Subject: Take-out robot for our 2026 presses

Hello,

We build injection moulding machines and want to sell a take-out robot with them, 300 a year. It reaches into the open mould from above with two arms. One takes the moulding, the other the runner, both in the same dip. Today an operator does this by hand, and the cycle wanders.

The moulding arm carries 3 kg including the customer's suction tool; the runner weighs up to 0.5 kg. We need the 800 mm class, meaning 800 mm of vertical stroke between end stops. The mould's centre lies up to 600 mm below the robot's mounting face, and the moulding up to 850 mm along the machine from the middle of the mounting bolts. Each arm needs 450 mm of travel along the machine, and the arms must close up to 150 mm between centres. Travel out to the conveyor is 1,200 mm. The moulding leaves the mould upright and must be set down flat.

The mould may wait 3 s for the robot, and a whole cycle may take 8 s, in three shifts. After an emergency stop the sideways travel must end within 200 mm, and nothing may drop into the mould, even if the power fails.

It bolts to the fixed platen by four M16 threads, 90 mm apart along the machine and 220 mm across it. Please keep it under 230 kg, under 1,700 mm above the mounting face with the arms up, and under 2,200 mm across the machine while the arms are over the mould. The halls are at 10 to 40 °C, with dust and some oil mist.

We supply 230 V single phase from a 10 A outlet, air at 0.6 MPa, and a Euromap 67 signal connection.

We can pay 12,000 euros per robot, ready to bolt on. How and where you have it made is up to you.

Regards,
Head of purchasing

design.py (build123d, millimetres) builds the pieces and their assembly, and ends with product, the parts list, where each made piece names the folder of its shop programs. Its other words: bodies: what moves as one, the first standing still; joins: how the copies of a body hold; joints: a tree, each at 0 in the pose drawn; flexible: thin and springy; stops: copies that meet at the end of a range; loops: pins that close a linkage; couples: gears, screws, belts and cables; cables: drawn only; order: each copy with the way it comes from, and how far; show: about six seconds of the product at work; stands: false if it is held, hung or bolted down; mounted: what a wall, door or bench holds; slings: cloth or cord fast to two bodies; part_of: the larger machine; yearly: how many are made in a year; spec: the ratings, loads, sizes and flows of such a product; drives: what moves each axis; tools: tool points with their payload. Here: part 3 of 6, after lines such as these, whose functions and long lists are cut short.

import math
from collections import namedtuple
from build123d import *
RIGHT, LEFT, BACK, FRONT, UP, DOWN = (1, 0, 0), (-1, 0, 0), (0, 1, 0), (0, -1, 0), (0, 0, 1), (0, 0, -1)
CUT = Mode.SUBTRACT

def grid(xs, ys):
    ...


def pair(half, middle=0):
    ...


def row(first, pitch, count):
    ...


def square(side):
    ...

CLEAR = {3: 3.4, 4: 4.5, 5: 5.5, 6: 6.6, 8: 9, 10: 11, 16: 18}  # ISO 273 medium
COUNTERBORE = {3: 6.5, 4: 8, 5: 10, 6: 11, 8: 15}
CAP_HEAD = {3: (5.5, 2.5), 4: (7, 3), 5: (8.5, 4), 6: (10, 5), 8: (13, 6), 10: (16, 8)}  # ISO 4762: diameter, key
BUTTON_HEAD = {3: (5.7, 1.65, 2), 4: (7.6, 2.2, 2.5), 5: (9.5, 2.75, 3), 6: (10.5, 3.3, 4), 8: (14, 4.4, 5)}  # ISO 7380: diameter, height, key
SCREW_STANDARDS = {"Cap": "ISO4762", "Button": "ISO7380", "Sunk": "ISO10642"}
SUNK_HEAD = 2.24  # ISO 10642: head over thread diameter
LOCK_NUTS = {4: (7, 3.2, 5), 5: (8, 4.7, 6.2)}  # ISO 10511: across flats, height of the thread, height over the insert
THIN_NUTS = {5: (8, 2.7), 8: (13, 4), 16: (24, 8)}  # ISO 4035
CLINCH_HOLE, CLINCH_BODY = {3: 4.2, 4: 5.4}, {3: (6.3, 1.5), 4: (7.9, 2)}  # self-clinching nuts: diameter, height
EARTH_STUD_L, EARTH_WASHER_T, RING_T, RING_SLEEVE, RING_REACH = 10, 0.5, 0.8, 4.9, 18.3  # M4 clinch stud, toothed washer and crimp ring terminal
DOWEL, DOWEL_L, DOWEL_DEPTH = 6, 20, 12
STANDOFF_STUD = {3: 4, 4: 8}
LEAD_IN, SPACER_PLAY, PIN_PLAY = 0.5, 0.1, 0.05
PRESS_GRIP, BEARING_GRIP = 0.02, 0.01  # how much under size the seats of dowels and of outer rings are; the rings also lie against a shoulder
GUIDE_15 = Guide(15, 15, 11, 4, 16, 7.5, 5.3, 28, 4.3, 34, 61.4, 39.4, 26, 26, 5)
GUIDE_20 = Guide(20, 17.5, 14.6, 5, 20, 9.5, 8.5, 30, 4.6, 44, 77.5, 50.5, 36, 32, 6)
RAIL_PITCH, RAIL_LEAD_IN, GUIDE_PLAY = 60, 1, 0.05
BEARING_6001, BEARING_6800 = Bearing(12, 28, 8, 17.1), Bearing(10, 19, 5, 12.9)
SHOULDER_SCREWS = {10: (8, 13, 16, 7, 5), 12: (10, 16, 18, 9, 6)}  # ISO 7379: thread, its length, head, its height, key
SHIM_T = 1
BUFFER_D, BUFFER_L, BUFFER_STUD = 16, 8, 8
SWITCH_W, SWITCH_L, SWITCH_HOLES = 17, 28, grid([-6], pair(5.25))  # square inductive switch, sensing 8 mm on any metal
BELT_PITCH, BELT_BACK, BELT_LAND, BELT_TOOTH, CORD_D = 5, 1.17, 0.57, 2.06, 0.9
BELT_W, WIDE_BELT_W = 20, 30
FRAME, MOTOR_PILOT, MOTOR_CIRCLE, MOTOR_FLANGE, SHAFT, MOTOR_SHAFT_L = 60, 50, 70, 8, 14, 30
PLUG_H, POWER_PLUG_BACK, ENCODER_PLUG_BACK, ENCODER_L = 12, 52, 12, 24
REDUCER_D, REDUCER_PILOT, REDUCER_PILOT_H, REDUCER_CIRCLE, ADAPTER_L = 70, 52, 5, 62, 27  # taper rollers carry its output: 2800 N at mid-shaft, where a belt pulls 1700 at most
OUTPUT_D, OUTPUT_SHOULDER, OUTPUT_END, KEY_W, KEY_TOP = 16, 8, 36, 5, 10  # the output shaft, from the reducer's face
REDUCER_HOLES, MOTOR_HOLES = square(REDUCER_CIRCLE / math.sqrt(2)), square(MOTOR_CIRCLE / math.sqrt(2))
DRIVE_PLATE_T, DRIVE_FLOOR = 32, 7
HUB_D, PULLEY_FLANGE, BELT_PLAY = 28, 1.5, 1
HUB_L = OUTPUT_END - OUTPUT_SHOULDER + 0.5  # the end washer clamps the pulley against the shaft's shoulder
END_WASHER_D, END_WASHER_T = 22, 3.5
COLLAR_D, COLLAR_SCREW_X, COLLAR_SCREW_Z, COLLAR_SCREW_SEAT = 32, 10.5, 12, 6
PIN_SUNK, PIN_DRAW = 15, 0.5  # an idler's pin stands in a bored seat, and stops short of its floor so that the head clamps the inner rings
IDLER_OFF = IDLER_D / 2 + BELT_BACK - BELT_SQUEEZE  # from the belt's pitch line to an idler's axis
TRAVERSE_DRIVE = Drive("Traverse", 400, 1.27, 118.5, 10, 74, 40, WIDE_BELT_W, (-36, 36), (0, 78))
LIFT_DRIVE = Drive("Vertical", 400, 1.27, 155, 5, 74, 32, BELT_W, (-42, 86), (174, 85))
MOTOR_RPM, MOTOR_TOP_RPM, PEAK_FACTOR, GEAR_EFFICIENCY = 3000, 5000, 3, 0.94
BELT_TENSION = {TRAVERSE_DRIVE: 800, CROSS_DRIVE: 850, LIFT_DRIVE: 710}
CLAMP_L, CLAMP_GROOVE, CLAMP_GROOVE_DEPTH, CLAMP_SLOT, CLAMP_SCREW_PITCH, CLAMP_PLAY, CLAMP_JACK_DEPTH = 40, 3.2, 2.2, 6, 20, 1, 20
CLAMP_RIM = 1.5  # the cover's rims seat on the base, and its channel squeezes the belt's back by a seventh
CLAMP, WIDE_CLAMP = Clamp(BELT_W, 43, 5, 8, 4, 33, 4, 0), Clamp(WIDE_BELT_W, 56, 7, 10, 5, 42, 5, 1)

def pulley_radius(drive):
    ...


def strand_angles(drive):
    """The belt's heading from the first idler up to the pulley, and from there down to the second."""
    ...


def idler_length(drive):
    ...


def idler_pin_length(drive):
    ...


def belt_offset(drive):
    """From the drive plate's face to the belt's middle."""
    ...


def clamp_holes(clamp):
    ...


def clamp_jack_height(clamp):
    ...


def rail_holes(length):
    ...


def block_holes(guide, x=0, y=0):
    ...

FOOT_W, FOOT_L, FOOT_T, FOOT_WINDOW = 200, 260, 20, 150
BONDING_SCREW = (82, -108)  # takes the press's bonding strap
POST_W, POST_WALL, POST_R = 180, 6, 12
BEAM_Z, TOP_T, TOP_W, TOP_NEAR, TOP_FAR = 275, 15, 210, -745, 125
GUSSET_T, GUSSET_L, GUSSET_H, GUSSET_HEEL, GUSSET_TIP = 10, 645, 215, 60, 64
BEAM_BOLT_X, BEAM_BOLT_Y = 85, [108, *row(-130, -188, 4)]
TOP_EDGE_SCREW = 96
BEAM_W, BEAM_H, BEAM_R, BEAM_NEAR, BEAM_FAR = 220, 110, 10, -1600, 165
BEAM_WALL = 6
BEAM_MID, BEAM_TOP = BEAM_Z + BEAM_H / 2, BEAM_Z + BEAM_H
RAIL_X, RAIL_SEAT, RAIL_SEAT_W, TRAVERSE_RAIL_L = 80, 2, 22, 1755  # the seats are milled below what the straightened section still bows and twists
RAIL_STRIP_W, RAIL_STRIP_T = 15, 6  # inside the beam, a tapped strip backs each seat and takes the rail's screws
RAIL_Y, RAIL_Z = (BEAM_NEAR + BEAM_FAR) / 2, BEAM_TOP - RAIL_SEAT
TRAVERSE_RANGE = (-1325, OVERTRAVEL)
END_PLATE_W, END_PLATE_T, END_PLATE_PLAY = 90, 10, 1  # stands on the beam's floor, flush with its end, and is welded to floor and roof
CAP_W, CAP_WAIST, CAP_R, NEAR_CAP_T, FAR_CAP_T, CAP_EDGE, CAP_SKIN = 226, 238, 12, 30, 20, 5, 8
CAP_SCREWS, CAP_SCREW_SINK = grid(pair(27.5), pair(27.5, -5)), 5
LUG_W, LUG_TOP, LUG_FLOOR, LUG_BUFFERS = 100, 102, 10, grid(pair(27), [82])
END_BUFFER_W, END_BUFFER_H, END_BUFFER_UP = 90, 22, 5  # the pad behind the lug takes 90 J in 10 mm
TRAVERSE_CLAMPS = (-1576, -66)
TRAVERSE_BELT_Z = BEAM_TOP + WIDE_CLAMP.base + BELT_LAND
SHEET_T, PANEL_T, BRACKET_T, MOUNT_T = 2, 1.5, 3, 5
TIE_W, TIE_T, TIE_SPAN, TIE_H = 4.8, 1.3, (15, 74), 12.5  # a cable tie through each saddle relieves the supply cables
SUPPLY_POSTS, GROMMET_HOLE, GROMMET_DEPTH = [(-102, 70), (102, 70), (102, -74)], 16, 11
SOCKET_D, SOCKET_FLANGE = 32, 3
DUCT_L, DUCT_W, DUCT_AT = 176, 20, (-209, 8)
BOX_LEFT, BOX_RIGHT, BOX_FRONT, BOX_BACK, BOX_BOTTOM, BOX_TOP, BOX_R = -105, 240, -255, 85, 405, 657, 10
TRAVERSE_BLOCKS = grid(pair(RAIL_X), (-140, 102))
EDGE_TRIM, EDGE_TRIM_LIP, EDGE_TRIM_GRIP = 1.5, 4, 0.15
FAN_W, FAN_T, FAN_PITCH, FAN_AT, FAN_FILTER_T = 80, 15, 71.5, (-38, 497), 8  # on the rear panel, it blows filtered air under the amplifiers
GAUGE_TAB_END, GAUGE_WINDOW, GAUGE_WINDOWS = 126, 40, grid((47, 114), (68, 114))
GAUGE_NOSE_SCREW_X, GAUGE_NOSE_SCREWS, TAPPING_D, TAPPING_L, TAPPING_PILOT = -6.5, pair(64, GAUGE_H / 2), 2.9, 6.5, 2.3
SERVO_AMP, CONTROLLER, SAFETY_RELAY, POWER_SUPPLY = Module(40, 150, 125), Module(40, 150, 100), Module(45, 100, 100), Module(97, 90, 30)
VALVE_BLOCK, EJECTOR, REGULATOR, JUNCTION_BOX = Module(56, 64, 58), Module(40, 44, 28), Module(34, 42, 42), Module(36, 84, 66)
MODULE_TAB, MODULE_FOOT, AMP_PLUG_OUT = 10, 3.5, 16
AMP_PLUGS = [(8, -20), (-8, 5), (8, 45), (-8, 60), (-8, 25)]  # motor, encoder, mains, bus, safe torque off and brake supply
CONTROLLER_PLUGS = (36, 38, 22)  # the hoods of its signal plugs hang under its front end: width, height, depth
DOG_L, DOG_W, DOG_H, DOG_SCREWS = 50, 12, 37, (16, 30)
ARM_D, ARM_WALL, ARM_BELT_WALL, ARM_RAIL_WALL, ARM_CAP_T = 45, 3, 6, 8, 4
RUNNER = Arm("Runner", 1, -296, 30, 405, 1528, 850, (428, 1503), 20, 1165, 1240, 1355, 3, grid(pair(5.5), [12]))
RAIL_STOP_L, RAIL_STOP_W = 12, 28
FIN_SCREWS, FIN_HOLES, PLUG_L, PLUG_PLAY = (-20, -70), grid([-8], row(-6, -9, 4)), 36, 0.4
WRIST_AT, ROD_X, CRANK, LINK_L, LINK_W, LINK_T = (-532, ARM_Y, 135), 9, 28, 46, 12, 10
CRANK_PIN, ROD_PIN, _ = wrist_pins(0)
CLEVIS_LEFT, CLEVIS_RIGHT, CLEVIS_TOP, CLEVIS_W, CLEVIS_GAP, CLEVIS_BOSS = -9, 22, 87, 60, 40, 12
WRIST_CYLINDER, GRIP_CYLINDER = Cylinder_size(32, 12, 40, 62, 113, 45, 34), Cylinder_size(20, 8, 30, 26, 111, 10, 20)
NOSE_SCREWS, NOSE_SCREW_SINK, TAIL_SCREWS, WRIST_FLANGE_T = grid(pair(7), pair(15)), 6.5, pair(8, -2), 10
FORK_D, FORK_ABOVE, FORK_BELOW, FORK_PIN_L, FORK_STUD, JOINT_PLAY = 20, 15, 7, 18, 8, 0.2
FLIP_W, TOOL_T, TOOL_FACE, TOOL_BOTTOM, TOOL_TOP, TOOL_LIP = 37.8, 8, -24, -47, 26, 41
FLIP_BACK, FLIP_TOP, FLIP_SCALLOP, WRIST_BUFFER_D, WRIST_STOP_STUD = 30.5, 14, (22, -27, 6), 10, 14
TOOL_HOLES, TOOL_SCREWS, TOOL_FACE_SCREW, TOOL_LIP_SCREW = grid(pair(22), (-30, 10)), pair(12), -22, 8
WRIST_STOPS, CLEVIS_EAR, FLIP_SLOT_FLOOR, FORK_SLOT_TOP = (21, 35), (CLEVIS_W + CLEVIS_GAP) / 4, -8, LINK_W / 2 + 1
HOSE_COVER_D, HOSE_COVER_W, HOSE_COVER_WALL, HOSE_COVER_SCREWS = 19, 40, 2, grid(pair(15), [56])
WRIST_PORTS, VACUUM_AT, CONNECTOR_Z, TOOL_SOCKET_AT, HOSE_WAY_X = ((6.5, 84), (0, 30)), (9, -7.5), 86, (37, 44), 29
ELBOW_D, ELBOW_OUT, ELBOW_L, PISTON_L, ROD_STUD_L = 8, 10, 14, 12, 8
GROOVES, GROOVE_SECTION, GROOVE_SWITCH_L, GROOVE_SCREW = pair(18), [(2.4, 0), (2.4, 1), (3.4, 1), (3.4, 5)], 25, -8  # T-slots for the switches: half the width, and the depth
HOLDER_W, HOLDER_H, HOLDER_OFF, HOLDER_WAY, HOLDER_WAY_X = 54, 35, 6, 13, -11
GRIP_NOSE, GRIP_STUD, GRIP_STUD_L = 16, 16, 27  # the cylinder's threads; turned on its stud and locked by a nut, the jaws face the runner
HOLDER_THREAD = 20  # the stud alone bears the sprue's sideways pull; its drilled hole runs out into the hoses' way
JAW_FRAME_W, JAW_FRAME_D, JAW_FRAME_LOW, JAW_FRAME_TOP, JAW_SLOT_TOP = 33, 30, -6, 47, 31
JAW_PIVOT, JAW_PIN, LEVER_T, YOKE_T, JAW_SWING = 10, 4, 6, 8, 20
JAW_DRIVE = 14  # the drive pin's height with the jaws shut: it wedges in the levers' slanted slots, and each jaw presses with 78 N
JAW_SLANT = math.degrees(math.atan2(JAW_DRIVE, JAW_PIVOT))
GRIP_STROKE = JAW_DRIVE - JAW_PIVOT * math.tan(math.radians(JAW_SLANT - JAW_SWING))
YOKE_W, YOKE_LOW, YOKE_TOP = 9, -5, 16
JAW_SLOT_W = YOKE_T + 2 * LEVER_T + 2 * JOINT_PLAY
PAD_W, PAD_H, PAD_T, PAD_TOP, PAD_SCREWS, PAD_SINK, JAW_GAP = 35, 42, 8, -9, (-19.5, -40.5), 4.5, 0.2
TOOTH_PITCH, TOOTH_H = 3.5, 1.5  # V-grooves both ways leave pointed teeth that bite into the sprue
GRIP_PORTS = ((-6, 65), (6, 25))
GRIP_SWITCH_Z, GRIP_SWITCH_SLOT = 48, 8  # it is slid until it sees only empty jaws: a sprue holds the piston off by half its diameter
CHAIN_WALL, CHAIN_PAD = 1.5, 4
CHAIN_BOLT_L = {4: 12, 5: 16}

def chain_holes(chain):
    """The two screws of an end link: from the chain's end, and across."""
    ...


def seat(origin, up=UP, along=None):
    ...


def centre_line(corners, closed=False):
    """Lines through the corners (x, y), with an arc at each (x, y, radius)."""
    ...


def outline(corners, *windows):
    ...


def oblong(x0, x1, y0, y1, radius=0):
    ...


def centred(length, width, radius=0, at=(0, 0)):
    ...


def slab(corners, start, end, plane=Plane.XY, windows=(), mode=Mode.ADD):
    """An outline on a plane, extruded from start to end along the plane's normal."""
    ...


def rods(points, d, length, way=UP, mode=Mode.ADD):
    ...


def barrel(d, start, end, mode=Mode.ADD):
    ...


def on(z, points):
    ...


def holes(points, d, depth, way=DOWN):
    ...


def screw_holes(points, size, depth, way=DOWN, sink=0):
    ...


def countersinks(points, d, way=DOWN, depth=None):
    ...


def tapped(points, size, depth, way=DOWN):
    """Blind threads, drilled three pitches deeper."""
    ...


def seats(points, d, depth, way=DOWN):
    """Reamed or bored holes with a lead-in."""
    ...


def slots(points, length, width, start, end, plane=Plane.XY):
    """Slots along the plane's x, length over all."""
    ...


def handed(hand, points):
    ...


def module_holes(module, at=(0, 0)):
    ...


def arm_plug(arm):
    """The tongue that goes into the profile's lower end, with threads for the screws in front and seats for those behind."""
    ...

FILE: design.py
def make_flip_block():
    face, bottom, half = TOOL_FACE + TOOL_T, TOOL_BOTTOM + TOOL_T, FLIP_W / 2
    with BuildPart() as block:
        back = [(FLIP_BACK, bottom, 1), (FLIP_BACK, FLIP_SCALLOP[1] - 8, 2), FLIP_SCALLOP, (FLIP_BACK, FLIP_SCALLOP[1] + 8, 4), (FLIP_BACK, -4, 8)]
        slab([(face, bottom, 1.5), *back, (8, FLIP_TOP, 12), (face, FLIP_TOP, 2)], -half, half)
        slab(oblong(FLIP_SLOT_FLOOR, 40, TOOL_BOTTOM, TOOL_TOP), *pair((LINK_T + JOINT_PLAY) / 2), mode=CUT)
        barrel(14, -half, half, CUT)
        for z, way in ((half, DOWN), (-half, UP)):  # seats for 6800 bearings
            seats([(0, 0, z)], BEARING_6800.outside - BEARING_GRIP, BEARING_6800.width, way)
        seats([(*CRANK_PIN, half)], DOWEL - PRESS_GRIP, FLIP_W)
        tapped([(face, TOOL_FACE_SCREW, z) for z in TOOL_SCREWS], 5, 10, RIGHT)
        tapped([(TOOL_LIP_SCREW, bottom, z) for z in TOOL_SCREWS], 5, 10, BACK)
    return block.part


def tool_section():
    face, bottom = TOOL_FACE + TOOL_T, TOOL_BOTTOM + TOOL_T
    return [(TOOL_FACE, TOOL_BOTTOM, 1), (TOOL_LIP, TOOL_BOTTOM, 1), (TOOL_LIP, bottom, 1), (face, bottom, 1), (face, TOOL_TOP, 1), (TOOL_FACE, TOOL_TOP, 1)]


def make_tool_plate():
    """The mould's own suction tool screws onto the four M6 holes."""
    with BuildPart() as plate:
        slab(tool_section(), *pair(CLEVIS_W / 2))
        holes([(TOOL_FACE, y, z) for z, y in TOOL_HOLES], 6, TOOL_T, RIGHT)
        holes([(WRIST_STOPS[1], TOOL_BOTTOM, CLEVIS_EAR)], 5, TOOL_T, BACK)
        for points, way in (([(TOOL_FACE, TOOL_FACE_SCREW, z) for z in TOOL_SCREWS], RIGHT), ([(TOOL_LIP_SCREW, TOOL_BOTTOM, z) for z in TOOL_SCREWS], BACK)):
            screw_holes(points, 5, TOOL_T, way)
            countersinks(points, SUNK_HEAD * 5, way)
    return plate.part


def make_wrist_link():
    with BuildPart() as link:
        with BuildSketch():
            with Locations((LINK_L / 2, 0)):
                SlotCenterToCenter(LINK_L, LINK_W)
        extrude(amount=LINK_T / 2, both=True)
        holes(on(LINK_T / 2, [(0, 0), (LINK_L, 0)]), DOWEL + PIN_PLAY, LINK_T)
    return link.part


def make_rod_fork():
    """A round crosshead, which slides in the clevis. From its pin, with the rod along z."""
    with BuildPart() as fork:
        barrel(FORK_D - PIN_PLAY, -FORK_BELOW, FORK_ABOVE)
        chamfer(fork.edges().filter_by(GeomType.CIRCLE), LEAD_IN)
        slab(centred(2 * FORK_D, LINK_T + JOINT_PLAY), -FORK_BELOW, FORK_SLOT_TOP, mode=CUT)
        holes([(0, FORK_D / 2, 0)], DOWEL - PRESS_GRIP, FORK_D, FRONT)
        holes([(0, 0, FORK_ABOVE)], FORK_STUD, FORK_ABOVE - FORK_SLOT_TOP)
    return fork.part


def make_hose_cover():
    """On the wrist cylinder's side, from its lower end. The tool's vacuum coupling sits in its floor."""
    wall, half = HOSE_COVER_WALL, HOSE_COVER_W / 2
    with BuildPart() as cover:
        slab([(0, -half), (HOSE_COVER_D, -half, 3), (HOSE_COVER_D, half, 3), (0, half)], -6, WRIST_CYLINDER.length - 1)
        slab(oblong(0, HOSE_COVER_D - wall, *pair(half - wall)), 0, WRIST_CYLINDER.length, mode=CUT)
        rods([(0, y, z) for y, z in HOSE_COVER_SCREWS], 7, HOSE_COVER_D - 1, RIGHT)
        screw_holes([(0, y, z) for y, z in HOSE_COVER_SCREWS], 3, HOSE_COVER_D, RIGHT)
        screw_holes([(*VACUUM_AT, 0)], 8, 6)
    return cover.part


# ---- Runner gripper
def make_gripper_holder():
    middle = HOLDER_OFF - RUNNER.w / 2
    with BuildPart() as holder:
        slab(centred(HOLDER_W, ARM_D, 2, (middle, 0)), -HOLDER_H, 0)
        add(arm_plug(RUNNER))
        slab(oblong(*pair(6, HOLDER_WAY_X), 1, ARM_D, 5.5), -HOLDER_WAY, PLUG_L, mode=CUT)  # the hoses' way
        tapped([(middle, 0, -HOLDER_H)], GRIP_STUD, HOLDER_THREAD, UP)
    return holder.part


def make_jaw_frame():
    with BuildPart() as frame:
        slab(centred(JAW_FRAME_W, JAW_FRAME_D, 2), JAW_FRAME_LOW, JAW_FRAME_TOP)
        slab(centred(JAW_SLOT_W, 2 * JAW_FRAME_D), JAW_FRAME_LOW, JAW_SLOT_TOP, mode=CUT)
        holes([(0, 0, JAW_FRAME_TOP)], GRIP_NOSE, JAW_FRAME_TOP - JAW_SLOT_TOP)
        seats([(JAW_FRAME_W / 2, y, 0) for y in pair(JAW_PIVOT)], JAW_PIN - PRESS_GRIP, JAW_FRAME_W, LEFT)
        holes([(JAW_FRAME_W / 2, 0, JAW_DRIVE)], JAW_PIN + 0.5, JAW_FRAME_W, LEFT)  # the drive pin goes in and comes out here
    return frame.part


def make_jaw_lever():
    """From its pivot: the slotted tail slants up toward -x, and the leg points down."""
    inner, low = PAD_T + JAW_GAP / 2 - JAW_PIVOT, PAD_TOP - PAD_H + 6
    tail, nearest, farthest = Plane.XY.rotated((0, 0, 180 - JAW_SLANT)), math.hypot(JAW_PIVOT, JAW_DRIVE - GRIP_STROKE), math.hypot(JAW_PIVOT, JAW_DRIVE)
    end, half = farthest + 6, 5.5
    with BuildPart() as lever:
        corners = [tuple(tail.from_local_coords(p))[:2] for p in ((-2, -half), (end, -half), (end, half), (0, half))]
        slab([(inner, corners[3][1] - 3, 3), (inner, low), (inner + 8, low, 2), (inner + 8, corners[0][1], 6), (*corners[1], 4), (*corners[2], 4), (*corners[3], 3)], 0, LEVER_T)
        holes([(0, 0, LEVER_T)], JAW_PIN + PIN_PLAY, LEVER_T)
        slots([((nearest + farthest) / 2, 0)], farthest - nearest + JAW_PIN + 1, JAW_PIN + 0.1, 0, LEVER_T, tail)
        holes([(inner, y, LEVER_T / 2) for y in PAD_SCREWS], 3, 8, RIGHT)
    return lever.part


def pad_grooves():
    """Where the V-grooves lie: across the pad's width, and down its height."""
    return row(-PAD_W / 2, TOOTH_PITCH, round(PAD_W / TOOTH_PITCH) + 1), row(PAD_TOP, -TOOTH_PITCH, round(PAD_H / TOOTH_PITCH) + 1)


def make_jaw_pad():
    """Lies on its back: y from the jaw's pivot."""
    screws = on(PAD_T, grid([-(YOKE_T + LEVER_T + JOINT_PLAY) / 2], PAD_SCREWS))
    with BuildPart() as pad:
        slab(oblong(*pair(PAD_W / 2), PAD_TOP - PAD_H, PAD_TOP, 1.5), 0, PAD_T)
        for plane, grooves in zip((Plane.XZ, Plane.YZ), pad_grooves()):
            for at in grooves:
                slab([(at - TOOTH_H, PAD_T), (at, PAD_T - TOOTH_H), (at + TOOTH_H, PAD_T)], *pair(2 * PAD_H), plane, mode=CUT)
        screw_holes(screws, 3, PAD_T, sink=PAD_SINK)
    return pad.part


def make_jaw_yoke():
    with BuildPart() as yoke:
        slab(oblong(*pair(YOKE_W / 2), YOKE_LOW, YOKE_TOP, 1.5), *pair(YOKE_T / 2))
        seats([(0, 0, YOKE_T / 2)], JAW_PIN - PRESS_GRIP, YOKE_T)
        tapped([(0, YOKE_TOP, 0)], 4, 9, FRONT)
    return yoke.part

# ---- Bought parts
def socket(key, top, depth):
    with BuildSketch(Plane.XY.offset(top), mode=Mode.PRIVATE) as hexagon:
        RegularPolygon(key / 2, 6, major_radius=False)
    extrude(hexagon.sketch, -depth, mode=CUT)


def hexagon_bar(flats, start, end):
    with BuildSketch(Plane.XY.offset(start), mode=Mode.PRIVATE) as hexagon:
        RegularPolygon(flats / 2, 6, major_radius=False)
    extrude(hexagon.sketch, end - start)


def turned(profile):
    """Revolves the corners (radius, z) about z."""
    revolve(Plane.XZ * outline(profile), Axis.Z)


def shank(size, length):
    return [(0, -length), (size / 2 - 0.1 * size, -length), (size / 2, 0.1 * size - length)]


def make_cap_screw(size, length):
    head, key = CAP_HEAD[size]
    with BuildPart() as screw:
        turned([*shank(size, length), (size / 2, 0), (head / 2, 0), (head / 2, 0.9 * size), (head / 2 - 0.1 * size, size), (0, size)])
        socket(key, size, 0.55 * size)
    return screw.part


def make_button_screw(size, length):
    head, height, key = BUTTON_HEAD[size]
    with BuildPart() as screw:
        turned([*shank(size, length), (size / 2, 0), (head / 2, 0), (head / 2, 0.15 * height), (0.4 * head, 0.65 * height), (0.62 * key, height), (0, height)])
        socket(key, height, 0.6 * height)
    return screw.part


def make_sunk_screw(size, length):
    head = SUNK_HEAD * size
    with BuildPart() as screw:
        turned([*shank(size, length), (size / 2, (size - head) / 2), (head / 2, 0), (0, 0)])
        socket(0.6 * size, 0, 0.4 * size)
    return screw.part


def make_set_screw(size, length, tip):
    """From its top. tip: the diameter that its point is turned down to."""
    with BuildPart() as screw:
        turned([(0, -length), (tip / 2, -length), (size / 2, (size - tip) / 2 - length), (size / 2, 0), (0, 0)])
        socket(size / 2, 0, size / 2)
    return screw.part


def make_tapping_screw():
    with BuildPart() as screw:
        turned([(0, -TAPPING_L), (TAPPING_D / 2, 2.3 - TAPPING_L), (TAPPING_D / 2, 0), (2.75, 0), (2.75, 2.4, 1.2), (0, 2.4)])
        for size in ((3, 0.7), (0.7, 3)):  # cross recess
            slab(centred(*size), 1, 2.4, mode=CUT)
    return screw.part


def make_shoulder_screw(d, length):
    """From the shoulder's end."""
    thread, reach, head, height, key = SHOULDER_SCREWS[d]
    with BuildPart() as screw:
        turned([*shank(thread, reach), (thread / 2, 0), (d / 2 - 0.3, 0), (d / 2 - 0.01, 0.3), (d / 2 - 0.01, length), (head / 2, length), (head / 2, length + height), (0, length + height)])
        socket(key, length + height, height / 2)
    return screw.part


def make_dowel(d, length):
    with BuildPart() as dowel:
        barrel(d, 0, length)
        chamfer(dowel.edges().filter_by(GeomType.CIRCLE), 0.1 * d)
    return dowel.part


def make_ring(bore, outside, width):
    with BuildPart() as ring:
        barrel(outside, 0, width)
        barrel(bore, 0, width, CUT)
    return ring.part


def make_end_washer():
    with BuildPart() as washer:
        barrel(END_WASHER_D, 0, END_WASHER_T)
        screw_holes([(0, 0, END_WASHER_T)], 5, END_WASHER_T)
        countersinks([(0, 0, END_WASHER_T)], SUNK_HEAD * 5)
    return washer.part


def make_outer_ring(bearing):
    """With its balls and seals."""
    with BuildPart() as ring:
        barrel(bearing.outside, 0, bearing.width)
        barrel(bearing.ring + 0.1, 0, bearing.width, CUT)
        for z in (0, bearing.width - 0.3):
            barrel(bearing.outside - 3, z, z + 0.3, CUT)
    return ring.part


def make_thin_nut(size):
    flats, height = THIN_NUTS[size]
    with BuildPart() as nut:
        hexagon_bar(flats, 0, height)
        barrel(size, 0, height, CUT)
    return nut.part


def make_lock_nut(size):
    flats, thread, height = LOCK_NUTS[size]
    with BuildPart() as nut:
        hexagon_bar(flats, 0, thread)
        turned([(0, thread), (0.47 * flats, thread), (0.4 * flats, height), (0, height)])
        barrel(size, 0, height, CUT)
    return nut.part


def make_clinch_nut(size):
    body, height = CLINCH_BODY[size]
    with BuildPart() as nut:
        barrel(CLINCH_HOLE[size], -0.9, 0)
        barrel(body, 0, height)
        barrel(size, -0.9, height, CUT)
    return nut.part


def make_earth_stud():
    """From the sheet's outer face, with which its head lies flush."""
    with BuildPart() as stud:
        turned([(0, 0), (2, 0), (2, EARTH_STUD_L - 0.5), (1.5, EARTH_STUD_L), (0, EARTH_STUD_L)])
    return stud.part


def make_ring_terminal():
    """Its wire leaves along x."""
    with BuildPart() as terminal:
        barrel(8.5, 0, RING_T)
        slab(oblong(0, 9, *pair(2)), 0, RING_T)
        rods([(7.8, 0, 2)], RING_SLEEVE, RING_REACH - 7.8, RIGHT)
        barrel(4.3, 0, RING_T, CUT)
    return terminal.part


def make_cable_tie():
    """Closed round the cables on a saddle, in the saddle's frame."""
    left, right = TIE_SPAN
    with BuildPart() as tie:
        loop = oblong(left, right, 0, SHEET_T + TIE_H, 0.3)
        slab(oblong(left - TIE_T, right + TIE_T, -TIE_T, SHEET_T + TIE_H + TIE_T, TIE_T), *pair(TIE_W / 2), Plane.XZ, [loop])
        slab(oblong(right - 12, right - 4, -5.6, 0, 1), *pair(4), Plane.XZ)
    return tie.part


def make_standoff(size, length):
    with BuildPart() as standoff:
        hexagon_bar(CAP_HEAD[size][0], 0, length)
        barrel(size, -STANDOFF_STUD[size], 0)
        barrel(size, length - 2 * size - 1, length, CUT)
    return standoff.part


def rail_section(guide, play=0):
    w, n, h = guide.w / 2 + play, guide.waist / 2 + play, guide.h
    half = [(w, -play), (w, h * 0.45), (n, h * 0.58), (n, h * 0.68), (w, h * 0.8), (w, h * 0.95 + play), (w - h * 0.05, h + play)]
    return half + handed(-1, half[::-1])


def make_rail(guide, length):
    with BuildPart() as rail:
        slab(rail_section(guide), *pair(length / 2), Plane.YZ)
        for end in (-1, 1):  # lead-ins for the blocks
            for side in (-1, 1):
                slab([(end * (length / 2 - x), side * (guide.w / 2 - y)) for x, y in ((0, 0), (RAIL_LEAD_IN, 0), (0, RAIL_LEAD_IN))], 0, guide.h, mode=CUT)
        places = on(guide.h, grid(rail_holes(length), [0]))
        holes(places, guide.head, guide.sink)
        screw_holes(places, guide.screw, guide.h)
    return rail.part


def make_block(guide):
    with BuildPart() as block:
        slab(centred(guide.steel_l, guide.block_w), guide.gap, guide.height)
        slab(centred(guide.block_l, guide.block_w - 1), guide.gap, guide.height - 1)  # end caps with wipers
        slab(rail_section(guide, GUIDE_PLAY), *pair(guide.block_l), Plane.YZ, mode=CUT)
        holes(on(guide.height, block_holes(guide)), guide.screw, guide.deep)
    return block.part


def make_motor(drive):
    """From its flange face. Both sockets point along y."""
    encoder = ENCODER_L - drive.motor_l
    with BuildPart() as motor:
        slab(centred(FRAME, FRAME, 3), -MOTOR_FLANGE, 0)
        barrel(MOTOR_PILOT, 0, 3)
        half = [(FRAME / 2, -12.5), (FRAME / 2, 12.5), (12.5, FRAME / 2), (-12.5, FRAME / 2)]
        slab(half + [(-x, -y) for x, y in half], encoder, -MOTOR_FLANGE)
        barrel(FRAME - 3, encoder - 8, encoder)
        barrel(FRAME - 8, -drive.motor_l, encoder)
        for back in (POWER_PLUG_BACK, ENCODER_PLUG_BACK):  # keyed plugs
            slab(oblong(-9, 9, 20, FRAME / 2 + PLUG_H, 2), *pair(8, back - drive.motor_l))
        screw_holes(on(0, MOTOR_HOLES), 4, MOTOR_FLANGE)
        barrel(SHAFT + 0.1, 8 - drive.motor_l, 3, CUT)
        barrel(31, encoder + 10, -14, CUT)
    return motor.part


def make_rotor(drive):
    with BuildPart() as rotor:
        barrel(SHAFT, 9 - drive.motor_l, MOTOR_SHAFT_L)
        barrel(30, ENCODER_L - drive.motor_l + 10.1, -14.1)
    return rotor.part


def make_reducer(drive):
    """From its mounting face."""
    back = -drive.reducer_l
    with BuildPart() as reducer:
        barrel(REDUCER_D, back + ADAPTER_L, 0)
        barrel(REDUCER_PILOT - 0.02, 0, REDUCER_PILOT_H)
        slab(centred(FRAME, FRAME, 3), back, back + ADAPTER_L)
        barrel(MOTOR_PILOT + 0.02, back, back + 4, CUT)
        barrel(COLLAR_D + 4, back, back + MOTOR_SHAFT_L + 3, CUT)
        holes([(COLLAR_SCREW_X, FRAME / 2, back + COLLAR_SCREW_Z)], 8, FRAME / 2, FRONT)  # way in for the collar's key
        barrel(44, back + MOTOR_SHAFT_L + 4, -16, CUT)
        barrel(22.1, back, REDUCER_PILOT_H, CUT)
        holes(on(0, REDUCER_HOLES), 5, 12)
        holes(on(back, MOTOR_HOLES), 4, 10, UP)
    return reducer.part


def make_sun(drive):
    """The reducer's input: a slit collar for the motor's shaft, and the sun gear."""
    back = -drive.reducer_l
    with BuildPart() as sun:
        barrel(COLLAR_D, back + 5, back + MOTOR_SHAFT_L + 2)
        barrel(12, back + 5, -20)
        barrel(SHAFT, back, back + MOTOR_SHAFT_L + 0.5, CUT)
        slab(oblong(0, COLLAR_D, *pair(0.75)), back, back + MOTOR_SHAFT_L, mode=CUT)
        screw = [(COLLAR_SCREW_X, COLLAR_D / 2, back + COLLAR_SCREW_Z)]
        screw_holes(screw, 4, COLLAR_D / 2, FRONT, sink=COLLAR_D / 2 - COLLAR_SCREW_SEAT)
        holes(screw, 4, COLLAR_D, FRONT)
    return sun.part


def make_carrier():
    """The reducer's output: planet carrier, shaft and key."""
    with BuildPart() as carrier:
        barrel(43, -25, -16.1)
        barrel(22, -17, OUTPUT_SHOULDER)
        barrel(12.2, -25, -19.8, CUT)
        barrel(OUTPUT_D - 0.02, OUTPUT_SHOULDER, OUTPUT_END)
        slab(oblong(0, KEY_TOP, *pair(KEY_W / 2 - 0.01)), OUTPUT_SHOULDER + 3, OUTPUT_END - 3)
        holes([(0, 0, OUTPUT_END)], 5, 12.5)  # DIN 332 centre hole
    return carrier.part


def make_pulley(drive):
    """From the face that bears on the shaft's shoulder. Its teeth begin there, so that the belt pulls at the shaft's middle."""
    tip, end = pulley_radius(drive) - BELT_LAND, PULLEY_FLANGE + drive.belt_w + BELT_PLAY
    with BuildPart() as pulley:
        with BuildSketch(Plane.XY.offset(PULLEY_FLANGE)):
            Circle(tip)
            with PolarLocations(tip - 0.6, drive.teeth):
                Circle(1.55, mode=CUT)
        extrude(amount=end - PULLEY_FLANGE)
        for z in (0, end):
            barrel(2 * tip + 5, z, z + PULLEY_FLANGE)
        barrel(HUB_D, 0, HUB_L)
        barrel(END_WASHER_D + 2, HUB_L, 2 * HUB_L, CUT)
        barrel(OUTPUT_D, 0, HUB_L, CUT)
        slab(oblong(0, KEY_TOP + 0.3, *pair(KEY_W / 2)), 0, HUB_L, mode=CUT)
    return pulley.part


def belt_tooth(at):
    return [(at + x, -BELT_LAND - depth) for x, depth in ((-1.5, 0), (-1, BELT_TOOTH), (1, BELT_TOOTH), (1.5, 0))]


def make_belt_run(drive, clamps):
    """The straight of an open belt, from its first clamp's middle."""
    end = abs(clamps[1] - clamps[0]) + CLAMP_L / 2
    teeth = row((BELT_PITCH - CLAMP_L) / 2, BELT_PITCH, round((end + CLAMP_L / 2) / BELT_PITCH))
    with BuildPart() as run:
        underside = [(-CLAMP_L / 2, -BELT_LAND), *(p for at in teeth for p in belt_tooth(at)), (end, -BELT_LAND)]
        slab(underside + [(end, BELT_BACK), (-CLAMP_L / 2, BELT_BACK)], *pair(drive.belt_w / 2))
    return run.part


def make_belt_bight(drive):
    """What the idlers lift off the straight and wrap round the pulley."""
    wheel, radius = Vector(*drive.pulley), pulley_radius(drive)
    first, second = (Vector(s, IDLER_OFF) for s in drive.idlers)
    rise, fall = strand_angles(drive)
    wraps = [(first, IDLER_OFF, 0.2, rise), (wheel, -radius, rise, fall), (second, IDLER_OFF, fall, -0.2)]

    def side(off):
        arcs = [[centre + Vector(math.sin(a), -math.cos(a)) * (r - off) for a in (start, (start + end) / 2, end)] for centre, r, start, end in wraps]
        return arcs, [Edge.make_three_point_arc(*arc) for arc in arcs] + [Edge.make_line(a[2], b[0]) for a, b in zip(arcs, arcs[1:])]

    (back, back_edges), (land, land_edges) = side(BELT_BACK), side(-BELT_LAND)
    with BuildPart() as bight:
        band = Wire([*back_edges, *land_edges, Edge.make_line(back[0][0], land[0][0]), Edge.make_line(back[2][2], land[2][2])])
        extrude(Plane.XY.offset(-drive.belt_w / 2) * Face(band), drive.belt_w, dir=UP)
        for a, b in zip(land, land[1:]):  # teeth on the free strands
            strand = Plane(a[2], x_dir=b[0] - a[2], z_dir=UP)
            teeth = row(12, BELT_PITCH, int(((b[0] - a[2]).length - 20) // BELT_PITCH))
            if teeth:
                slab([(x, y + BELT_LAND) for at in teeth for x, y in belt_tooth(at)] + [(teeth[-1] + 1.5, 0.5), (teeth[0] - 1.5, 0.5)], *pair(drive.belt_w / 2), strand)
        slab(oblong(-300, 300, -10, BELT_BACK), *pair(drive.belt_w), mode=CUT)
    return bight.part


def chain_pivots(chain):
    line = centre_line(chain.path)
    count = round(line.length / chain.pitch)
    return [line.position_at(k / count) for k in range(count + 1)]


def make_chain(chain):
    """An open cable chain with its end links."""
    pivots, t, half = chain_pivots(chain), CHAIN_WALL, chain.h / 2
    links = [(Plane(a, x_dir=b - a, z_dir=UP), (b - a).length) for a, b in zip(pivots, pivots[1:])]
    ends = [(links[0][0], 1, chain.pitch / 2), (links[-1][0], -1 if chain.inner else 1, links[-1][1] - chain.pitch / 2)]

    def across(faces, start, end):
        extrude([Pos(0, 0, start) * face for face in faces], end - start, dir=UP)

    def bar(link, x, length, side, thick):
        return link * Face(centre_line(centred(length, thick, 0, (x, side * (half - thick / 2))), True))

    with BuildPart() as part:
        for side in (-1, 1):
            for k in (0, 1):  # outer and inner cheeks take turns
                cheeks = [link * Face(centre_line(oblong(-half, length + half, -half, half, half), True)) for link, length in links[k::2]]
                across(cheeks, *sorted(side * (chain.w / 2 - depth * t) for depth in (k, k + 1)))
        bars = [bar(link, length / 2, share * length, side, t) for link, length in links[1:-1] for side, share in ((1, 0.75), (-1, 0.45))]
        pads = [bar(link, x, 0.5 * chain.pitch, side, CHAIN_PAD) for link, side, x in ends]
        across(bars + pads, *pair(chain.w / 2 - t / 2))
        for side in (-1, 1):  # pivot pins
            holes([(p.X, p.Y, side * chain.w / 2) for p in pivots], chain.h / 5, t / 2, (0, 0, -side))
        for link, side, x in ends:
            screws = [link.from_local_coords((x, side * (half - CHAIN_PAD), z)) for _, z in chain_holes(chain)]
            screw_holes(screws, chain.screw, CHAIN_PAD, link.y_dir * side)
            countersinks(screws, SUNK_HEAD * chain.screw, link.y_dir * side)
    return part.part


def make_buffer(d=BUFFER_D, length=BUFFER_L, stud=BUFFER_STUD):
    with BuildPart() as buffer:
        turned([*shank(5, stud), (2.5, 0), (d / 2, 0), (d / 2, length - 1.5), (d / 2 - 1.5, length), (0, length)])
    return buffer.part


def make_block_buffer(width, height, length, threads, up=0):
    """Urethane on a tapped steel back."""
    with BuildPart() as buffer:
        slab(centred(width, height, 3, (0, up)), 0, length)
        chamfer(buffer.edges().group_by(Axis.Z)[-1], 1.5)
        holes(on(0, threads), 6, 7, UP)
    return buffer.part


def make_end_buffer():
    return make_block_buffer(END_BUFFER_W, END_BUFFER_H, BOX_FRONT + TRAVERSE_RANGE[0] - BEAM_NEAR, [(x, 0) for x, _ in LUG_BUFFERS], END_BUFFER_UP)


def make_rail_stop():
    with BuildPart() as stop:
        slab(centred(RAIL_STOP_L, RAIL_STOP_W), 0, GUIDE_15.h)
        screw_holes([(0, 0, GUIDE_15.h)], 4, GUIDE_15.h, sink=6)
    return stop.part


def make_switch():
    """Senses toward +x."""
    with BuildPart() as switch:
        slab(centred(SWITCH_L, SWITCH_W, 1), 0, SWITCH_W)
        screw_holes(on(SWITCH_W, SWITCH_HOLES), 3, SWITCH_W)
    return switch.part


def module_case(module):
    """A case on a back plate with a tab at each end."""
    slab(centred(module.w, module.h, 1.5), 0, module.d)
    slab(centred(min(module.w, 24), module.h + 2 * MODULE_TAB, 2), 0, MODULE_FOOT)
    screw_holes(on(MODULE_FOOT, module_holes(module)), 4, MODULE_FOOT)


def terminals(module, heights, size=(14, 18), out=8):
    for y in heights:
        slab(centred(*size, 1, (0, y)), module.d, module.d + out)


def make_servo_amp():
    with BuildPart() as amp:
        module_case(SERVO_AMP)
        for z in row(12, 8, 9):  # heat sink
            slab(oblong(SERVO_AMP.w / 2 - 8, SERVO_AMP.w, *pair(SERVO_AMP.h)), z, z + 5, mode=CUT)
        for x, y in AMP_PLUGS:
            slab(centred(12, 16, 1, (x, y)), SERVO_AMP.d, SERVO_AMP.d + AMP_PLUG_OUT)
    return amp.part


def make_switchgear(module, lever=False):
    with BuildPart() as gear:
        module_case(module)
        for side in (-1, 1):  # terminal steps
            slab(centred(2 * module.w, 28, 0, (0, side * module.h / 2)), module.d * 0.7, module.d, mode=CUT)
        terminals(module, [0], (module.w - 8, 8 if lever else module.h / 3), 8 if lever else 3)
    return gear.part


def make_controller():
    width, height, depth = CONTROLLER_PLUGS
    with BuildPart() as controller:
        add(make_switchgear(CONTROLLER))
        slab(oblong(*pair(width / 2), -CONTROLLER.h / 2 - height, 14 - CONTROLLER.h / 2, 2), CONTROLLER.d - depth, CONTROLLER.d)
    return controller.part


def make_cased(module, ribs=0):
    with BuildPart() as case:
        module_case(module)
        for y in row(-module.h / 2 * (1 - 2 / (ribs + 1)), module.h / (ribs + 1), ribs):
            slab(centred(2 * module.w, 1.5, 0, (0, y)), module.d * 0.6, module.d, mode=CUT)
    return case.part


def make_regulator():
    with BuildPart() as regulator:
        module_case(REGULATOR._replace(d=8))
        slab(centred(REGULATOR.w, REGULATOR.h, 3), 0, REGULATOR.d)
        rods([(0, 0, 25)], 32, 55, LEFT)  # bowl
        rods([(0, 0, 25)], 26, 45, RIGHT)  # knob
    return regulator.part


def make_fan():
    with BuildPart() as fan:
        slab(centred(FAN_W, FAN_W, 4), 0, FAN_T)
        barrel(FAN_W - 4, 0, FAN_T, CUT)
        barrel(34, 0, FAN_T - 2)
        for size in ((FAN_W - 2, 3), (3, FAN_W - 2)):
            slab(centred(*size), 0, 2)
        with Locations((0, 0, FAN_T / 2)), PolarLocations(26, 7):
            Box(21, 14, 1.2, rotation=(40, 0, 0))
        holes(on(0, square(FAN_PITCH)), 4, FAN_T, UP)
    return fan.part


def make_fan_filter():
    """A felt mat behind a grille."""
    with BuildPart() as grille:
        slab(centred(FAN_W + 3, FAN_W + 3, 5), 0, FAN_FILTER_T)
        slots(grid([0], row(-28, 8, 8)), FAN_PITCH - 10, 6, 2, FAN_FILTER_T)
        screw_holes(on(FAN_FILTER_T, square(FAN_PITCH)), 4, FAN_FILTER_T)
    return grille.part


def make_panel_socket(socket):
    length, width = (size - 1 for size in socket.cutout)
    with BuildPart() as housing:
        slab(centred(socket.length, socket.width, 3), 0, SOCKET_FLANGE)
        slab(centred(socket.length - 20, socket.width, 4), SOCKET_FLANGE, SOCKET_D)
        slab(centred(length, width, 2), -socket.behind, 0)
        slab(centred(socket.length - 26, socket.width - 6, 2), SOCKET_D - 8, SOCKET_D, mode=CUT)
        screw_holes(on(SOCKET_FLANGE, socket.holes), 4, SOCKET_FLANGE)
    return housing.part


def make_duct():
    with BuildPart() as duct:
        slab(oblong(*pair(DUCT_W / 2), 0, DUCT_W, 1), *pair(DUCT_L / 2), Plane.YZ, [oblong(*pair(DUCT_W / 2 - 1.5), MODULE_FOOT, DUCT_W - 1.5)])
        screw_holes(on(MODULE_FOOT, grid(pair(DUCT_L / 2 - 15), [0])), 4, MODULE_FOOT)
        holes(on(DUCT_W, grid(pair(DUCT_L / 2 - 15), [0])), 8, 2)
    return duct.part


def make_grommet():
    """From the sheet's outer face. Its inner lip is tapered, and is pushed through the hole."""
    bore, hole, rim, lip, barb = GROMMET_HOLE / 2 - 2, GROMMET_HOLE / 2, GROMMET_HOLE / 2 + 2.5, 2, 0.6
    with BuildPart() as grommet:
        inner = [(hole, -PANEL_T), (hole + barb, -PANEL_T), (hole + barb, -PANEL_T - lip / 2), (hole - barb, -PANEL_T - 2 * lip), (bore, -PANEL_T - 2 * lip)]
        turned([(bore, lip), (rim, lip, lip / 2), (rim, 0), (hole, 0), *inner])
    return grommet.part


def make_edge_trim(window, sill=None):
    """Clips over the edge of a window in sheet that lies on z = 0, all round or down to a sill."""
    x0, x1, y0, y1 = window

    def rim(grow):
        return oblong(x0 - grow, x1 + grow, y0 - grow - 10 * bool(sill), y1 + grow, 3 + grow)

    with BuildPart() as trim:
        slab(rim(EDGE_TRIM_LIP), -EDGE_TRIM, PANEL_T + EDGE_TRIM, windows=[rim(-EDGE_TRIM)])
        slab(rim(EDGE_TRIM_LIP + 1), EDGE_TRIM_GRIP, PANEL_T - EDGE_TRIM_GRIP, windows=[rim(0)], mode=CUT)
        if sill:
            slab(oblong(x0 - 10, x1 + 10, y0 - 20, sill), -EDGE_TRIM, PANEL_T + EDGE_TRIM, mode=CUT)
    return trim.part


def make_vacuum_switch():
    """Snaps into a 36 mm panel cut-out by a spring clip on either side."""
    half = GAUGE_WINDOW / 2 - 2
    with BuildPart() as switch:
        slab(centred(GAUGE_WINDOW, GAUGE_WINDOW, 2), 0, 3)
        slab(centred(2 * half, 2 * half, 1), -24, 0)
        for side in (-1, 1):
            slab(handed(side, oblong(half - 2.5, half, -5, 5)), -20, 0, mode=CUT)
            clip = [(half - 1.2, -20), (half, -20), (half, -6), (half + 0.6, -PANEL_T), (half - 1.2, -PANEL_T)]
            slab(handed(side, clip), -4, 4, Plane.XZ)
        slab(centred(28, 14, 1, (0, 7)), 2, 3, mode=CUT)
        rods(on(3, grid((-10, 0, 10), [-9])), 6, 1)
    return switch.part


def cylinder_barrel(cylinder):
    """From its nose face up."""
    slab(centred(cylinder.w, cylinder.d, 2), 0, cylinder.length)
    barrel(cylinder.rod + 0.1, -20, cylinder.head, CUT)
    barrel(cylinder.bore, cylinder.head, cylinder.head + PISTON_L + cylinder.stroke, CUT)


def make_wrist_cylinder():
    size = WRIST_CYLINDER
    with BuildPart() as cylinder:
        cylinder_barrel(size)
        for y in GROOVES:
            slab([(depth - size.w / 2, y + x) for x, depth in GROOVE_SECTION + handed(-1, GROOVE_SECTION[::-1])], 0, size.length, mode=CUT)
        holes(on(0, NOSE_SCREWS), 4, 10, UP)
        holes(on(size.length, grid([0], TAIL_SCREWS)), 5, 12)
        holes([(size.w / 2, y, z) for y, z in WRIST_PORTS], 5, 3.5, LEFT)
        holes([(size.w / 2, y, z) for y, z in HOSE_COVER_SCREWS], 3, 8, LEFT)
        holes([(0, -size.d / 2, CONNECTOR_Z)], 3, 6, BACK)
    return cylinder.part


def make_grip_cylinder():
    size = GRIP_CYLINDER
    with BuildPart() as cylinder:
        barrel(GRIP_NOSE, -GRIP_NOSE, 0)
        barrel(GRIP_STUD, size.length, size.length + GRIP_STUD_L)
        cylinder_barrel(size)
        holes([(x, size.d / 2, z) for x, z in GRIP_PORTS], 5, 3.5, FRONT)
        holes([(0, -size.d / 2, GRIP_SWITCH_Z)], 3, 4.5, BACK)
    return cylinder.part


def make_piston(cylinder, reach, stud, lift):
    """From the cylinder's nose face. reach: how far its rod stands out; lift: how far it stands from the end of its stroke."""
    with BuildPart() as piston:
        barrel(cylinder.bore - 0.1, cylinder.head + lift, cylinder.head + lift + PISTON_L)
        barrel(cylinder.rod, -reach, cylinder.head + lift)
        barrel(stud, -reach - ROD_STUD_L, -reach)
        for side in (-1, 1):  # spanner flats
            slab(handed(side, oblong(cylinder.rod / 2 - 1, cylinder.rod, *pair(cylinder.rod))), -reach, 4 - reach, mode=CUT)
    return piston.part


def make_elbow():
    """Its tube leaves along x."""
    with BuildPart() as elbow:
        barrel(5, -3, 0)
        barrel(ELBOW_D, 0, ELBOW_OUT + ELBOW_D / 2 + 1)
        rods([(0, 0, ELBOW_OUT)], ELBOW_D - 1, ELBOW_L, RIGHT)
    return elbow.part


def make_coupling():
    with BuildPart() as coupling:
        turned([(2, -8), (6, -8), (6, 0), (4, 0), (4, 12), (2, 12)])
    return coupling.part


def make_small_case(width, low, high, slot=0, sockets=()):
    """A switch or socket, 9 thick, with one M3 screw. slot: how far it can be slid."""
    along = Plane.XY.rotated((0, 0, 90))
    with BuildPart() as case:
        slab(oblong(*pair(width / 2), low, high, 2), 0, 9)
        screw_holes([(0, 0, 9)], 3, 9, sink=3)
        for size, floor in ((CLEAR[3], 0), (COUNTERBORE[3], 6)) * bool(slot):
            slots([(0, 0)], size + slot, size, floor, 9, along)
        for y in sockets:
            holes([(0, y, 9)], 4, 5)
    return case.part


def make_groove_switch():
    """From the cylinder's face, with x along its groove. Its set screw bears on the groove's floor, and so presses it up under the lips."""
    (neck, _), (_, lip), (half, _), (_, floor) = GROOVE_SECTION
    with BuildPart() as switch:
        slab(centred(GROOVE_SWITCH_L, 2 * half - 0.2), 0.2 - floor, -lip)
        slab(centred(GROOVE_SWITCH_L, 2 * neck - 0.2), -lip, 0)
        holes([(GROOVE_SCREW, 0, 0)], 3, floor)
    return switch.part


# ---- Where each copy goes, in the order of assembly. Threads without a lock nut take medium threadlocker, but for the earth screws and the covers.
places, fasteners, bodies = {}, {}, {"frame": []}
joins, joints, end_stops, loops, couples, drives, slings, cables = [], [], [], [], [], [], [], []
benches = [[]]  # the steps of the product, and of the groups that are being built aside
Fitted_drive = namedtuple("Fitted_drive", "drive axis body pulley rollers bight motor")
Fitted_belt = namedtuple("Fitted_belt", "name body lay run jack")


def way_of(place, local=UP):
    return tuple(round(v, 6) for v in (place * Pos(local)).position - place.position)


def point_of(place, local=(0, 0, 0)):
    return tuple(round(v, 3) for v in (place * Pos(local)).position)


def enter(name, body, place):
    places.setdefault(name, []).append(place)
    bodies.setdefault(body, []).append(copy := f"{name}-{len(places[name])}")
    return copy


def fit(name, body, way, travel, *spots):
    copies = [enter(name, body, place) for place in spots]
    benches[-1].append({"put": copies, "from": way, "travel": travel})
    return copies if spots[1:] else copies[0]


def fit_unit(way, travel, *parts):
    benches[-1].append({"put": (copies := [enter(*part) for part in parts]), "from": way, "travel": travel})
    return copies


def thread_in(*parts):
    benches[-1].append({"put": (copies := [enter(*part) for part in parts]), "in_place": "threaded"})
    return copies


def screws(head, size, length, body, place, points, way=UP, side=None):
    """Screws whose heads bear at the points of a place, and face that way in it. side: the move that brings them over their holes."""
    name = f"{head} screw M{size}x{length}"
    fasteners[name] = {"bought": f"{SCREW_STANDARDS[head]} M{size}x{length}", "finish": "zinc steel" if size >= 8 or (head, length) == ("Cap", GUIDE_15.screw_l) else "blackened steel"}
    copies = fit(name, body, way_of(place, way), length + (size + 2 if side else 2), *[place * seat(p, way) for p in points])
    if side:
        then_aside(side)
    return copies


def then_aside(*moves):
    """The last piece comes in by several moves."""
    step = benches[-1][-1]
    step["path"] = [tuple(Vector(step.pop("from")) * step.pop("travel")), *moves]


def begin_group():
    benches.append([])


def end_group(name, way, travel):
    steps = benches.pop()
    benches[-1] += [{"group": name, "steps": steps}, {"put": [f"@{name}"], "from": way, "travel": travel}]


def joint(name, kind, parent, child, at, axis, span=None, **more):
    joints.append({"name": name, "type": kind, "on": parent, "moves": child, "at": at, "axis": axis, **({"range": span} if span else {}), **more})


def fit_module(name, module, body, place, length=8):
    fit(name, body, way_of(place), 30, place)
    screws("Button", 4, length, body, place, on(MODULE_FOOT, module_holes(module)))


def fit_clinch_nuts(size, sheet, way, points):
    joins.extend([nut, sheet, "press"] for nut in fit(f"Clinch nut M{size}", "carriage", way, 5, *[seat(p, way) for p in points]))


def fit_edge_trim(name, body, place, sheet):
    joins.append([*thread_in((name, body, place)), sheet, "clamp"])


def fit_earth(body, place, sheet=None):
    """An earth point on a bare patch: a screw in plate, or a stud pressed into that sheet. Its wire leaves along x, by the two corners returned."""
    up, stack = way_of(place), EARTH_WASHER_T + RING_T
    if sheet:
        joins.append([fit("Earth stud", body, way_of(place, DOWN), EARTH_STUD_L + 2, place * Pos(0, 0, -PANEL_T)), sheet, "press"])
    fit("Toothed washer", body, up, EARTH_STUD_L, place)
    fit("Ring terminal", body, up, EARTH_STUD_L, place * Pos(0, 0, EARTH_WASHER_T))
    if sheet:
        fit("Lock nut M4", body, up, EARTH_STUD_L, place * Pos(0, 0, stack))
    else:
        screws("Button", 4, 6, body, place, [(0, 0, stack)])
    return [point_of(place, (RING_REACH + out, 0, EARTH_WASHER_T + 2)) for out in (0, 15)]


def fit_switch(body, place, length):
    fit("Proximity switch", body, way_of(place), 30, place)
    screws("Cap", 3, length, body, place, on(SWITCH_W, SWITCH_HOLES))


def fit_dog(body, place):
    fit("Limit dog", body, way_of(place, RIGHT), 10, place)
    screws("Button", 4, 10, body, place, [(SHEET_T, 0, z) for z in DOG_SCREWS], RIGHT)


def fit_rail(name, guide, length, body, place):
    fit(name, body, way_of(place), 30, place)
    screws("Cap", guide.screw, guide.screw_l, body, place, on(guide.h - guide.sink, grid(rail_holes(length), [0])))


def fit_dowels(body, host, place, points, way=UP):
    for dowel in fit("Dowel 6x20", body, way_of(place, way), DOWEL_L, *[place * seat(p, way) for p in points]):
        joins.append([dowel, host, "press"])


def fit_bearings(name, bearing, sleeve, fixed, moving, host, place, length):
    """Two bearings pressed into a hub of that length, with a sleeve between their inner rings."""
    for z, way in ((0, DOWN), (length - bearing.width, UP)):
        if way is UP:
            fit(sleeve, fixed, way_of(place), length, place * Pos(0, 0, bearing.width))
        rings = [(f"{name} {ring} ring", body, place * Pos(0, 0, z)) for ring, body in (("inner", fixed), ("outer", moving))]
        joins.append([fit_unit(way_of(place, way), 15, *rings)[1], host, "press"])


def fit_drive(drive, axis, body, plate, belt, plugs, t=DRIVE_PLATE_T):
    """Reducer, motor, pulley and idlers on a drive plate. belt: the pitch line's place on that plate; plugs: where the motor's sockets point."""
    out, back = way_of(plate), way_of(plate, DOWN)
    centre = plate * Pos(point_of(belt, drive.pulley))
    face = centre * Pos(0, 0, t - DRIVE_FLOOR)
    flange_face = face * Pos(0, 0, -drive.reducer_l)
    _, sun, carrier = fit_unit(back, 70, (f"{drive.name} reducer", body, face), (f"{drive.name} sun", f"{axis} rotor", face), (f"{drive.name} carrier", f"{axis} pulley", face))
    screws("Sunk", 5, 16, body, face, on(DRIVE_FLOOR, REDUCER_HOLES))
    motor = seat(point_of(flange_face), out, Vector(plugs).cross(Vector(out)))
    case, rotor = fit_unit(back, 40, (f"{drive.name} motor", body, motor), (f"{drive.name} rotor", f"{axis} rotor", motor))
    joins.append([sun, rotor, "clamp"])
    screws("Cap", 4, 16, body, motor, on(-MOTOR_FLANGE, MOTOR_HOLES), DOWN)
    screws("Cap", 4, 12, f"{axis} rotor", flange_face, [(COLLAR_SCREW_X, COLLAR_SCREW_SEAT, COLLAR_SCREW_Z)], BACK)
    benches[-1][-1]["travel"] += FRAME / 2
    hub = face * Pos(0, 0, OUTPUT_SHOULDER)
    pulley = fit(f"{drive.name} pulley", f"{axis} pulley", out, 30, hub)
    fit("End washer", f"{axis} pulley", out, 10, hub * Pos(0, 0, HUB_L))
    screws("Sunk", 5, 16, f"{axis} pulley", hub, [(0, 0, HUB_L + END_WASHER_T)])
    joint(f"{axis} pulley", "hinge", body, f"{axis} pulley", point_of(hub), out)
    joint(f"{axis} rotor", "hinge", body, f"{axis} rotor", point_of(motor), out)
    couples.append({"follows": f"{axis} rotor", "drive": f"{axis} pulley", "ratio": drive.ratio, "between": [sun, carrier], "unit": True})
    rollers, wide = [], "Wide idler" if drive.belt_w > BELT_W else "Idler"
    for k, along in enumerate(drive.idlers):
        name, foot = f"{axis} idler {k + 1}", plate * Pos(point_of(belt, (along, IDLER_OFF))) * Pos(0, 0, t)
        start = foot * Pos(0, 0, SHIM_T)
        fit("Shim 12x18x1", body, out, 15, foot)
        begin_group()
        rollers.append((name, roller := fit(wide, name, out, 10, start)))
        fit_bearings("Idler bearing", BEARING_6001, f"{wide} sleeve", body, name, roller, start, idler_length(drive))
        end_group(name, out, 45)
        fit(f"{wide} pin", body, out, idler_pin_length(drive) + 20, foot * Pos(0, 0, -PIN_SUNK))
        joint(name, "hinge", body, name, point_of(start), out)
    force = drive.torque * drive.ratio * GEAR_EFFICIENCY * 1000 / pulley_radius(drive)
    speed = (MOTOR_RPM if drive is TRAVERSE_DRIVE else MOTOR_TOP_RPM) / 60 / drive.ratio * drive.teeth * BELT_PITCH
    drives.append({"joint": axis, "by": [case, rotor], "rated": round(force), "peak": round(min(PEAK_FACTOR * force, BELT_TENSION[drive])), "speed": round(speed), "brake": drive is LIFT_DRIVE})
    return Fitted_drive(drive, axis, body, pulley, rollers, plate * Pos(0, 0, t + belt_offset(drive)) * belt, motor)


def fit_belt(name, clamp, body, lay, clamps, side=None):
    """An open belt between two clamps. A jack screw draws the second clamp until the belt has its tension; then the clamp's screws are tightened."""
    kind = "Wide clamp" if clamp is WIDE_CLAMP else "Clamp"
    spots = [lay * seat((along, -clamp.base - BELT_LAND, 0), BACK, RIGHT) for along in (0, abs(clamps[1] - clamps[0]))]
    fit(f"{kind} base", body, way_of(spots[0]), 10, *spots)
    (run,) = thread_in((f"{name} belt", body, lay))
    grip = clamp.base + CLAMP_RIM
    for spot in spots:
        fit(f"{kind} cover", body, way_of(spot), 10, spot * Pos(0, 0, grip))
        screws("Cap", clamp.screw, 4 * clamp.screw, body, spot, on(grip + clamp.cover - clamp.screw, clamp_holes(clamp)), side=side)
    return Fitted_belt(name, body, lay, run, spots[1] * Pos(0, 0, clamp_jack_height(clamp)))


def fit_bight(belt, fitted, travel):
    """The toothed pulley hauls in the belt's steel cords, which run from the first clamp; the belt's back turns the idlers. travel: of the belt past the drive."""
    drive, place, pulley = fitted.drive, fitted.bight, f"{fitted.axis} pulley"
    thread_in((f"{belt.name} bight", fitted.body, place))
    rise, idler, cord = strand_angles(drive)[0], Vector(drive.idlers[0], IDLER_OFF), [[belt.body, point_of(belt.lay), way_of(place, RIGHT)]]
    for body, centre, radius, angle in (*[(fitted.body, idler, IDLER_OFF, turn) for turn in row(0, rise / 4, 5)], (pulley, Vector(drive.pulley), -pulley_radius(drive), rise)):
        cord.append([body, point_of(place, centre + Vector(math.sin(angle), -math.cos(angle)) * radius), way_of(place, (math.cos(angle), math.sin(angle), 0))])
    cables.append({"d": CORD_D, "finish": "black rubber", "through": cord})
    sense = -Vector(travel).dot(Vector(way_of(place, RIGHT))) * Vector(way_of(place)).dot(Vector(way_of(fitted.motor)))
    couples.append({"follows": pulley, "drive": fitted.axis, "ratio": round(sense) * 360 / (drive.teeth * BELT_PITCH), "cable": True})
    couples.extend({"follows": hinge, "drive": fitted.axis, "between": [roller, belt.run], "friction": True} for hinge, roller in fitted.rollers)

def fit_chain(name, chain, place, fixed, moving, sides=(None, None), bed=SHEET_T):
    """Both end links are bolted through. bed: the sheet under the fixed end."""
    (copy,) = thread_in((name, fixed, place))
    slings.append([copy, fixed, moving])
    first, second, *_, before, last = chain_pivots(chain)
    for body, end, inward, wall, sheet, side in zip((fixed, moving), (first, last), (second, before), (1, 1 if chain.inner else -1), (bed, BRACKET_T), sides):
        link, out = place * seat(end, UP, inward - end), (0, wall, 0)
        heads = [(along, wall * (chain.h / 2 - CHAIN_PAD), z) for along, z in chain_holes(chain)]
        screws("Sunk", chain.screw, CHAIN_BOLT_L[chain.screw], body, link, heads, (0, -wall, 0), side)
        fit(f"Lock nut M{chain.screw}", body, way_of(link, out), 12, *[link * seat((along, y + wall * (CHAIN_PAD + sheet), z), out) for along, y, z in heads])


# The pedestal and the beam are welded first. The beam is straightened and milled, and both are coated.
HERE = Location()
foot = fit("Foot", "frame", UP, 10, HERE)
begin_group()
post = fit("Post", "frame", UP, 10, Pos(0, 0, FOOT_T))
joins.append([fit("Post diaphragm", "frame", DOWN, 50, Pos(0, 0, BEAM_Z - TOP_T - GUSSET_H)), post, "weld"])  # MIG fillets on both faces, while the post is open
end_group("post", UP, 30)
top_plate = fit("Top plate", "frame", UP, 30, Pos(0, 0, BEAM_Z - TOP_T))
gusset = fit("Gusset", "frame", RIGHT, 150, seat((GUSSET_T / 2, -POST_W / 2, BEAM_Z - TOP_T), LEFT, FRONT))
joins += [[foot, post, "weld"], [post, top_plate, "weld"], [gusset, post, "weld"], [gusset, top_plate, "weld"]]  # MIG fillets
begin_group()
beam = fit("Traverse beam", "frame", UP, 10, Pos(0, 0, BEAM_MID))
for way, y in ((FRONT, BEAM_NEAR + END_PLATE_T), (BACK, BEAM_FAR)):
    joins.append([fit("End plate", "frame", way, 30, seat((0, y, BEAM_MID), FRONT, RIGHT)), beam, "weld"])
fit("Nut bar", "frame", BACK, 900, *[Pos(x, 0, BEAM_Z + BEAM_WALL) for x in pair(BEAM_BOLT_X)])
end_group("traverse beam", UP, 30)
for hand in (-1, 1):
    screws("Cap", 10, 35, "frame", HERE, on(BEAM_Z - TOP_T, grid([hand * BEAM_BOLT_X], BEAM_BOLT_Y)), DOWN, (hand * 50, 0, 0))
screws("Cap", 10, 16, "frame", HERE, [(*BONDING_SCREW, FOOT_T)])
screws("Button", 6, 12, "frame", HERE, [(-TOP_W / 2, TOP_EDGE_SCREW, BEAM_Z - TOP_T / 2)], LEFT)
for x in pair(RAIL_X):
    fit("Rail strip", "frame", BACK, BEAM_FAR - BEAM_NEAR, Pos(x, RAIL_Y, BEAM_TOP - BEAM_WALL - RAIL_STRIP_T))
    fit_rail("Traverse rail", GUIDE_20, TRAVERSE_RAIL_L, "frame", seat((x, RAIL_Y, RAIL_Z), UP, BACK))
for x, y in sorted(TRAVERSE_BLOCKS, key=lambda p: p[1]):
    fit("Block 20", "carriage", BACK, BEAM_FAR + 50 - y, seat((x, y, RAIL_Z), UP, BACK))
near_cap = seat((0, BEAM_NEAR, BEAM_MID), FRONT, RIGHT)
fit("Near cap", "frame", FRONT, 20, near_cap)
screws("Button", 8, 35, "frame", near_cap, on(NEAR_CAP_T - CAP_SCREW_SINK, CAP_SCREWS))
traverse_belt = fit_belt("Traverse", WIDE_CLAMP, "frame", seat((0, TRAVERSE_CLAMPS[1], TRAVERSE_BELT_Z), LEFT, FRONT), TRAVERSE_CLAMPS)
screws("Cap", 5, 25, "frame", traverse_belt.jack, [(TRAVERSE_CLAMPS[0] - BEAM_NEAR + LUG_FLOOR, 0, 0)], RIGHT)
fit("End buffer", "frame", BACK, 10, near_cap * seat((0, LUG_BUFFERS[0][1], 0), DOWN, LEFT))
screws("Cap", 6, 16, "frame", near_cap, on(LUG_FLOOR, LUG_BUFFERS))
far_cap = seat((0, BEAM_FAR, BEAM_MID), BACK, LEFT)
fit("Far cap", "frame", BACK, 20, far_cap)
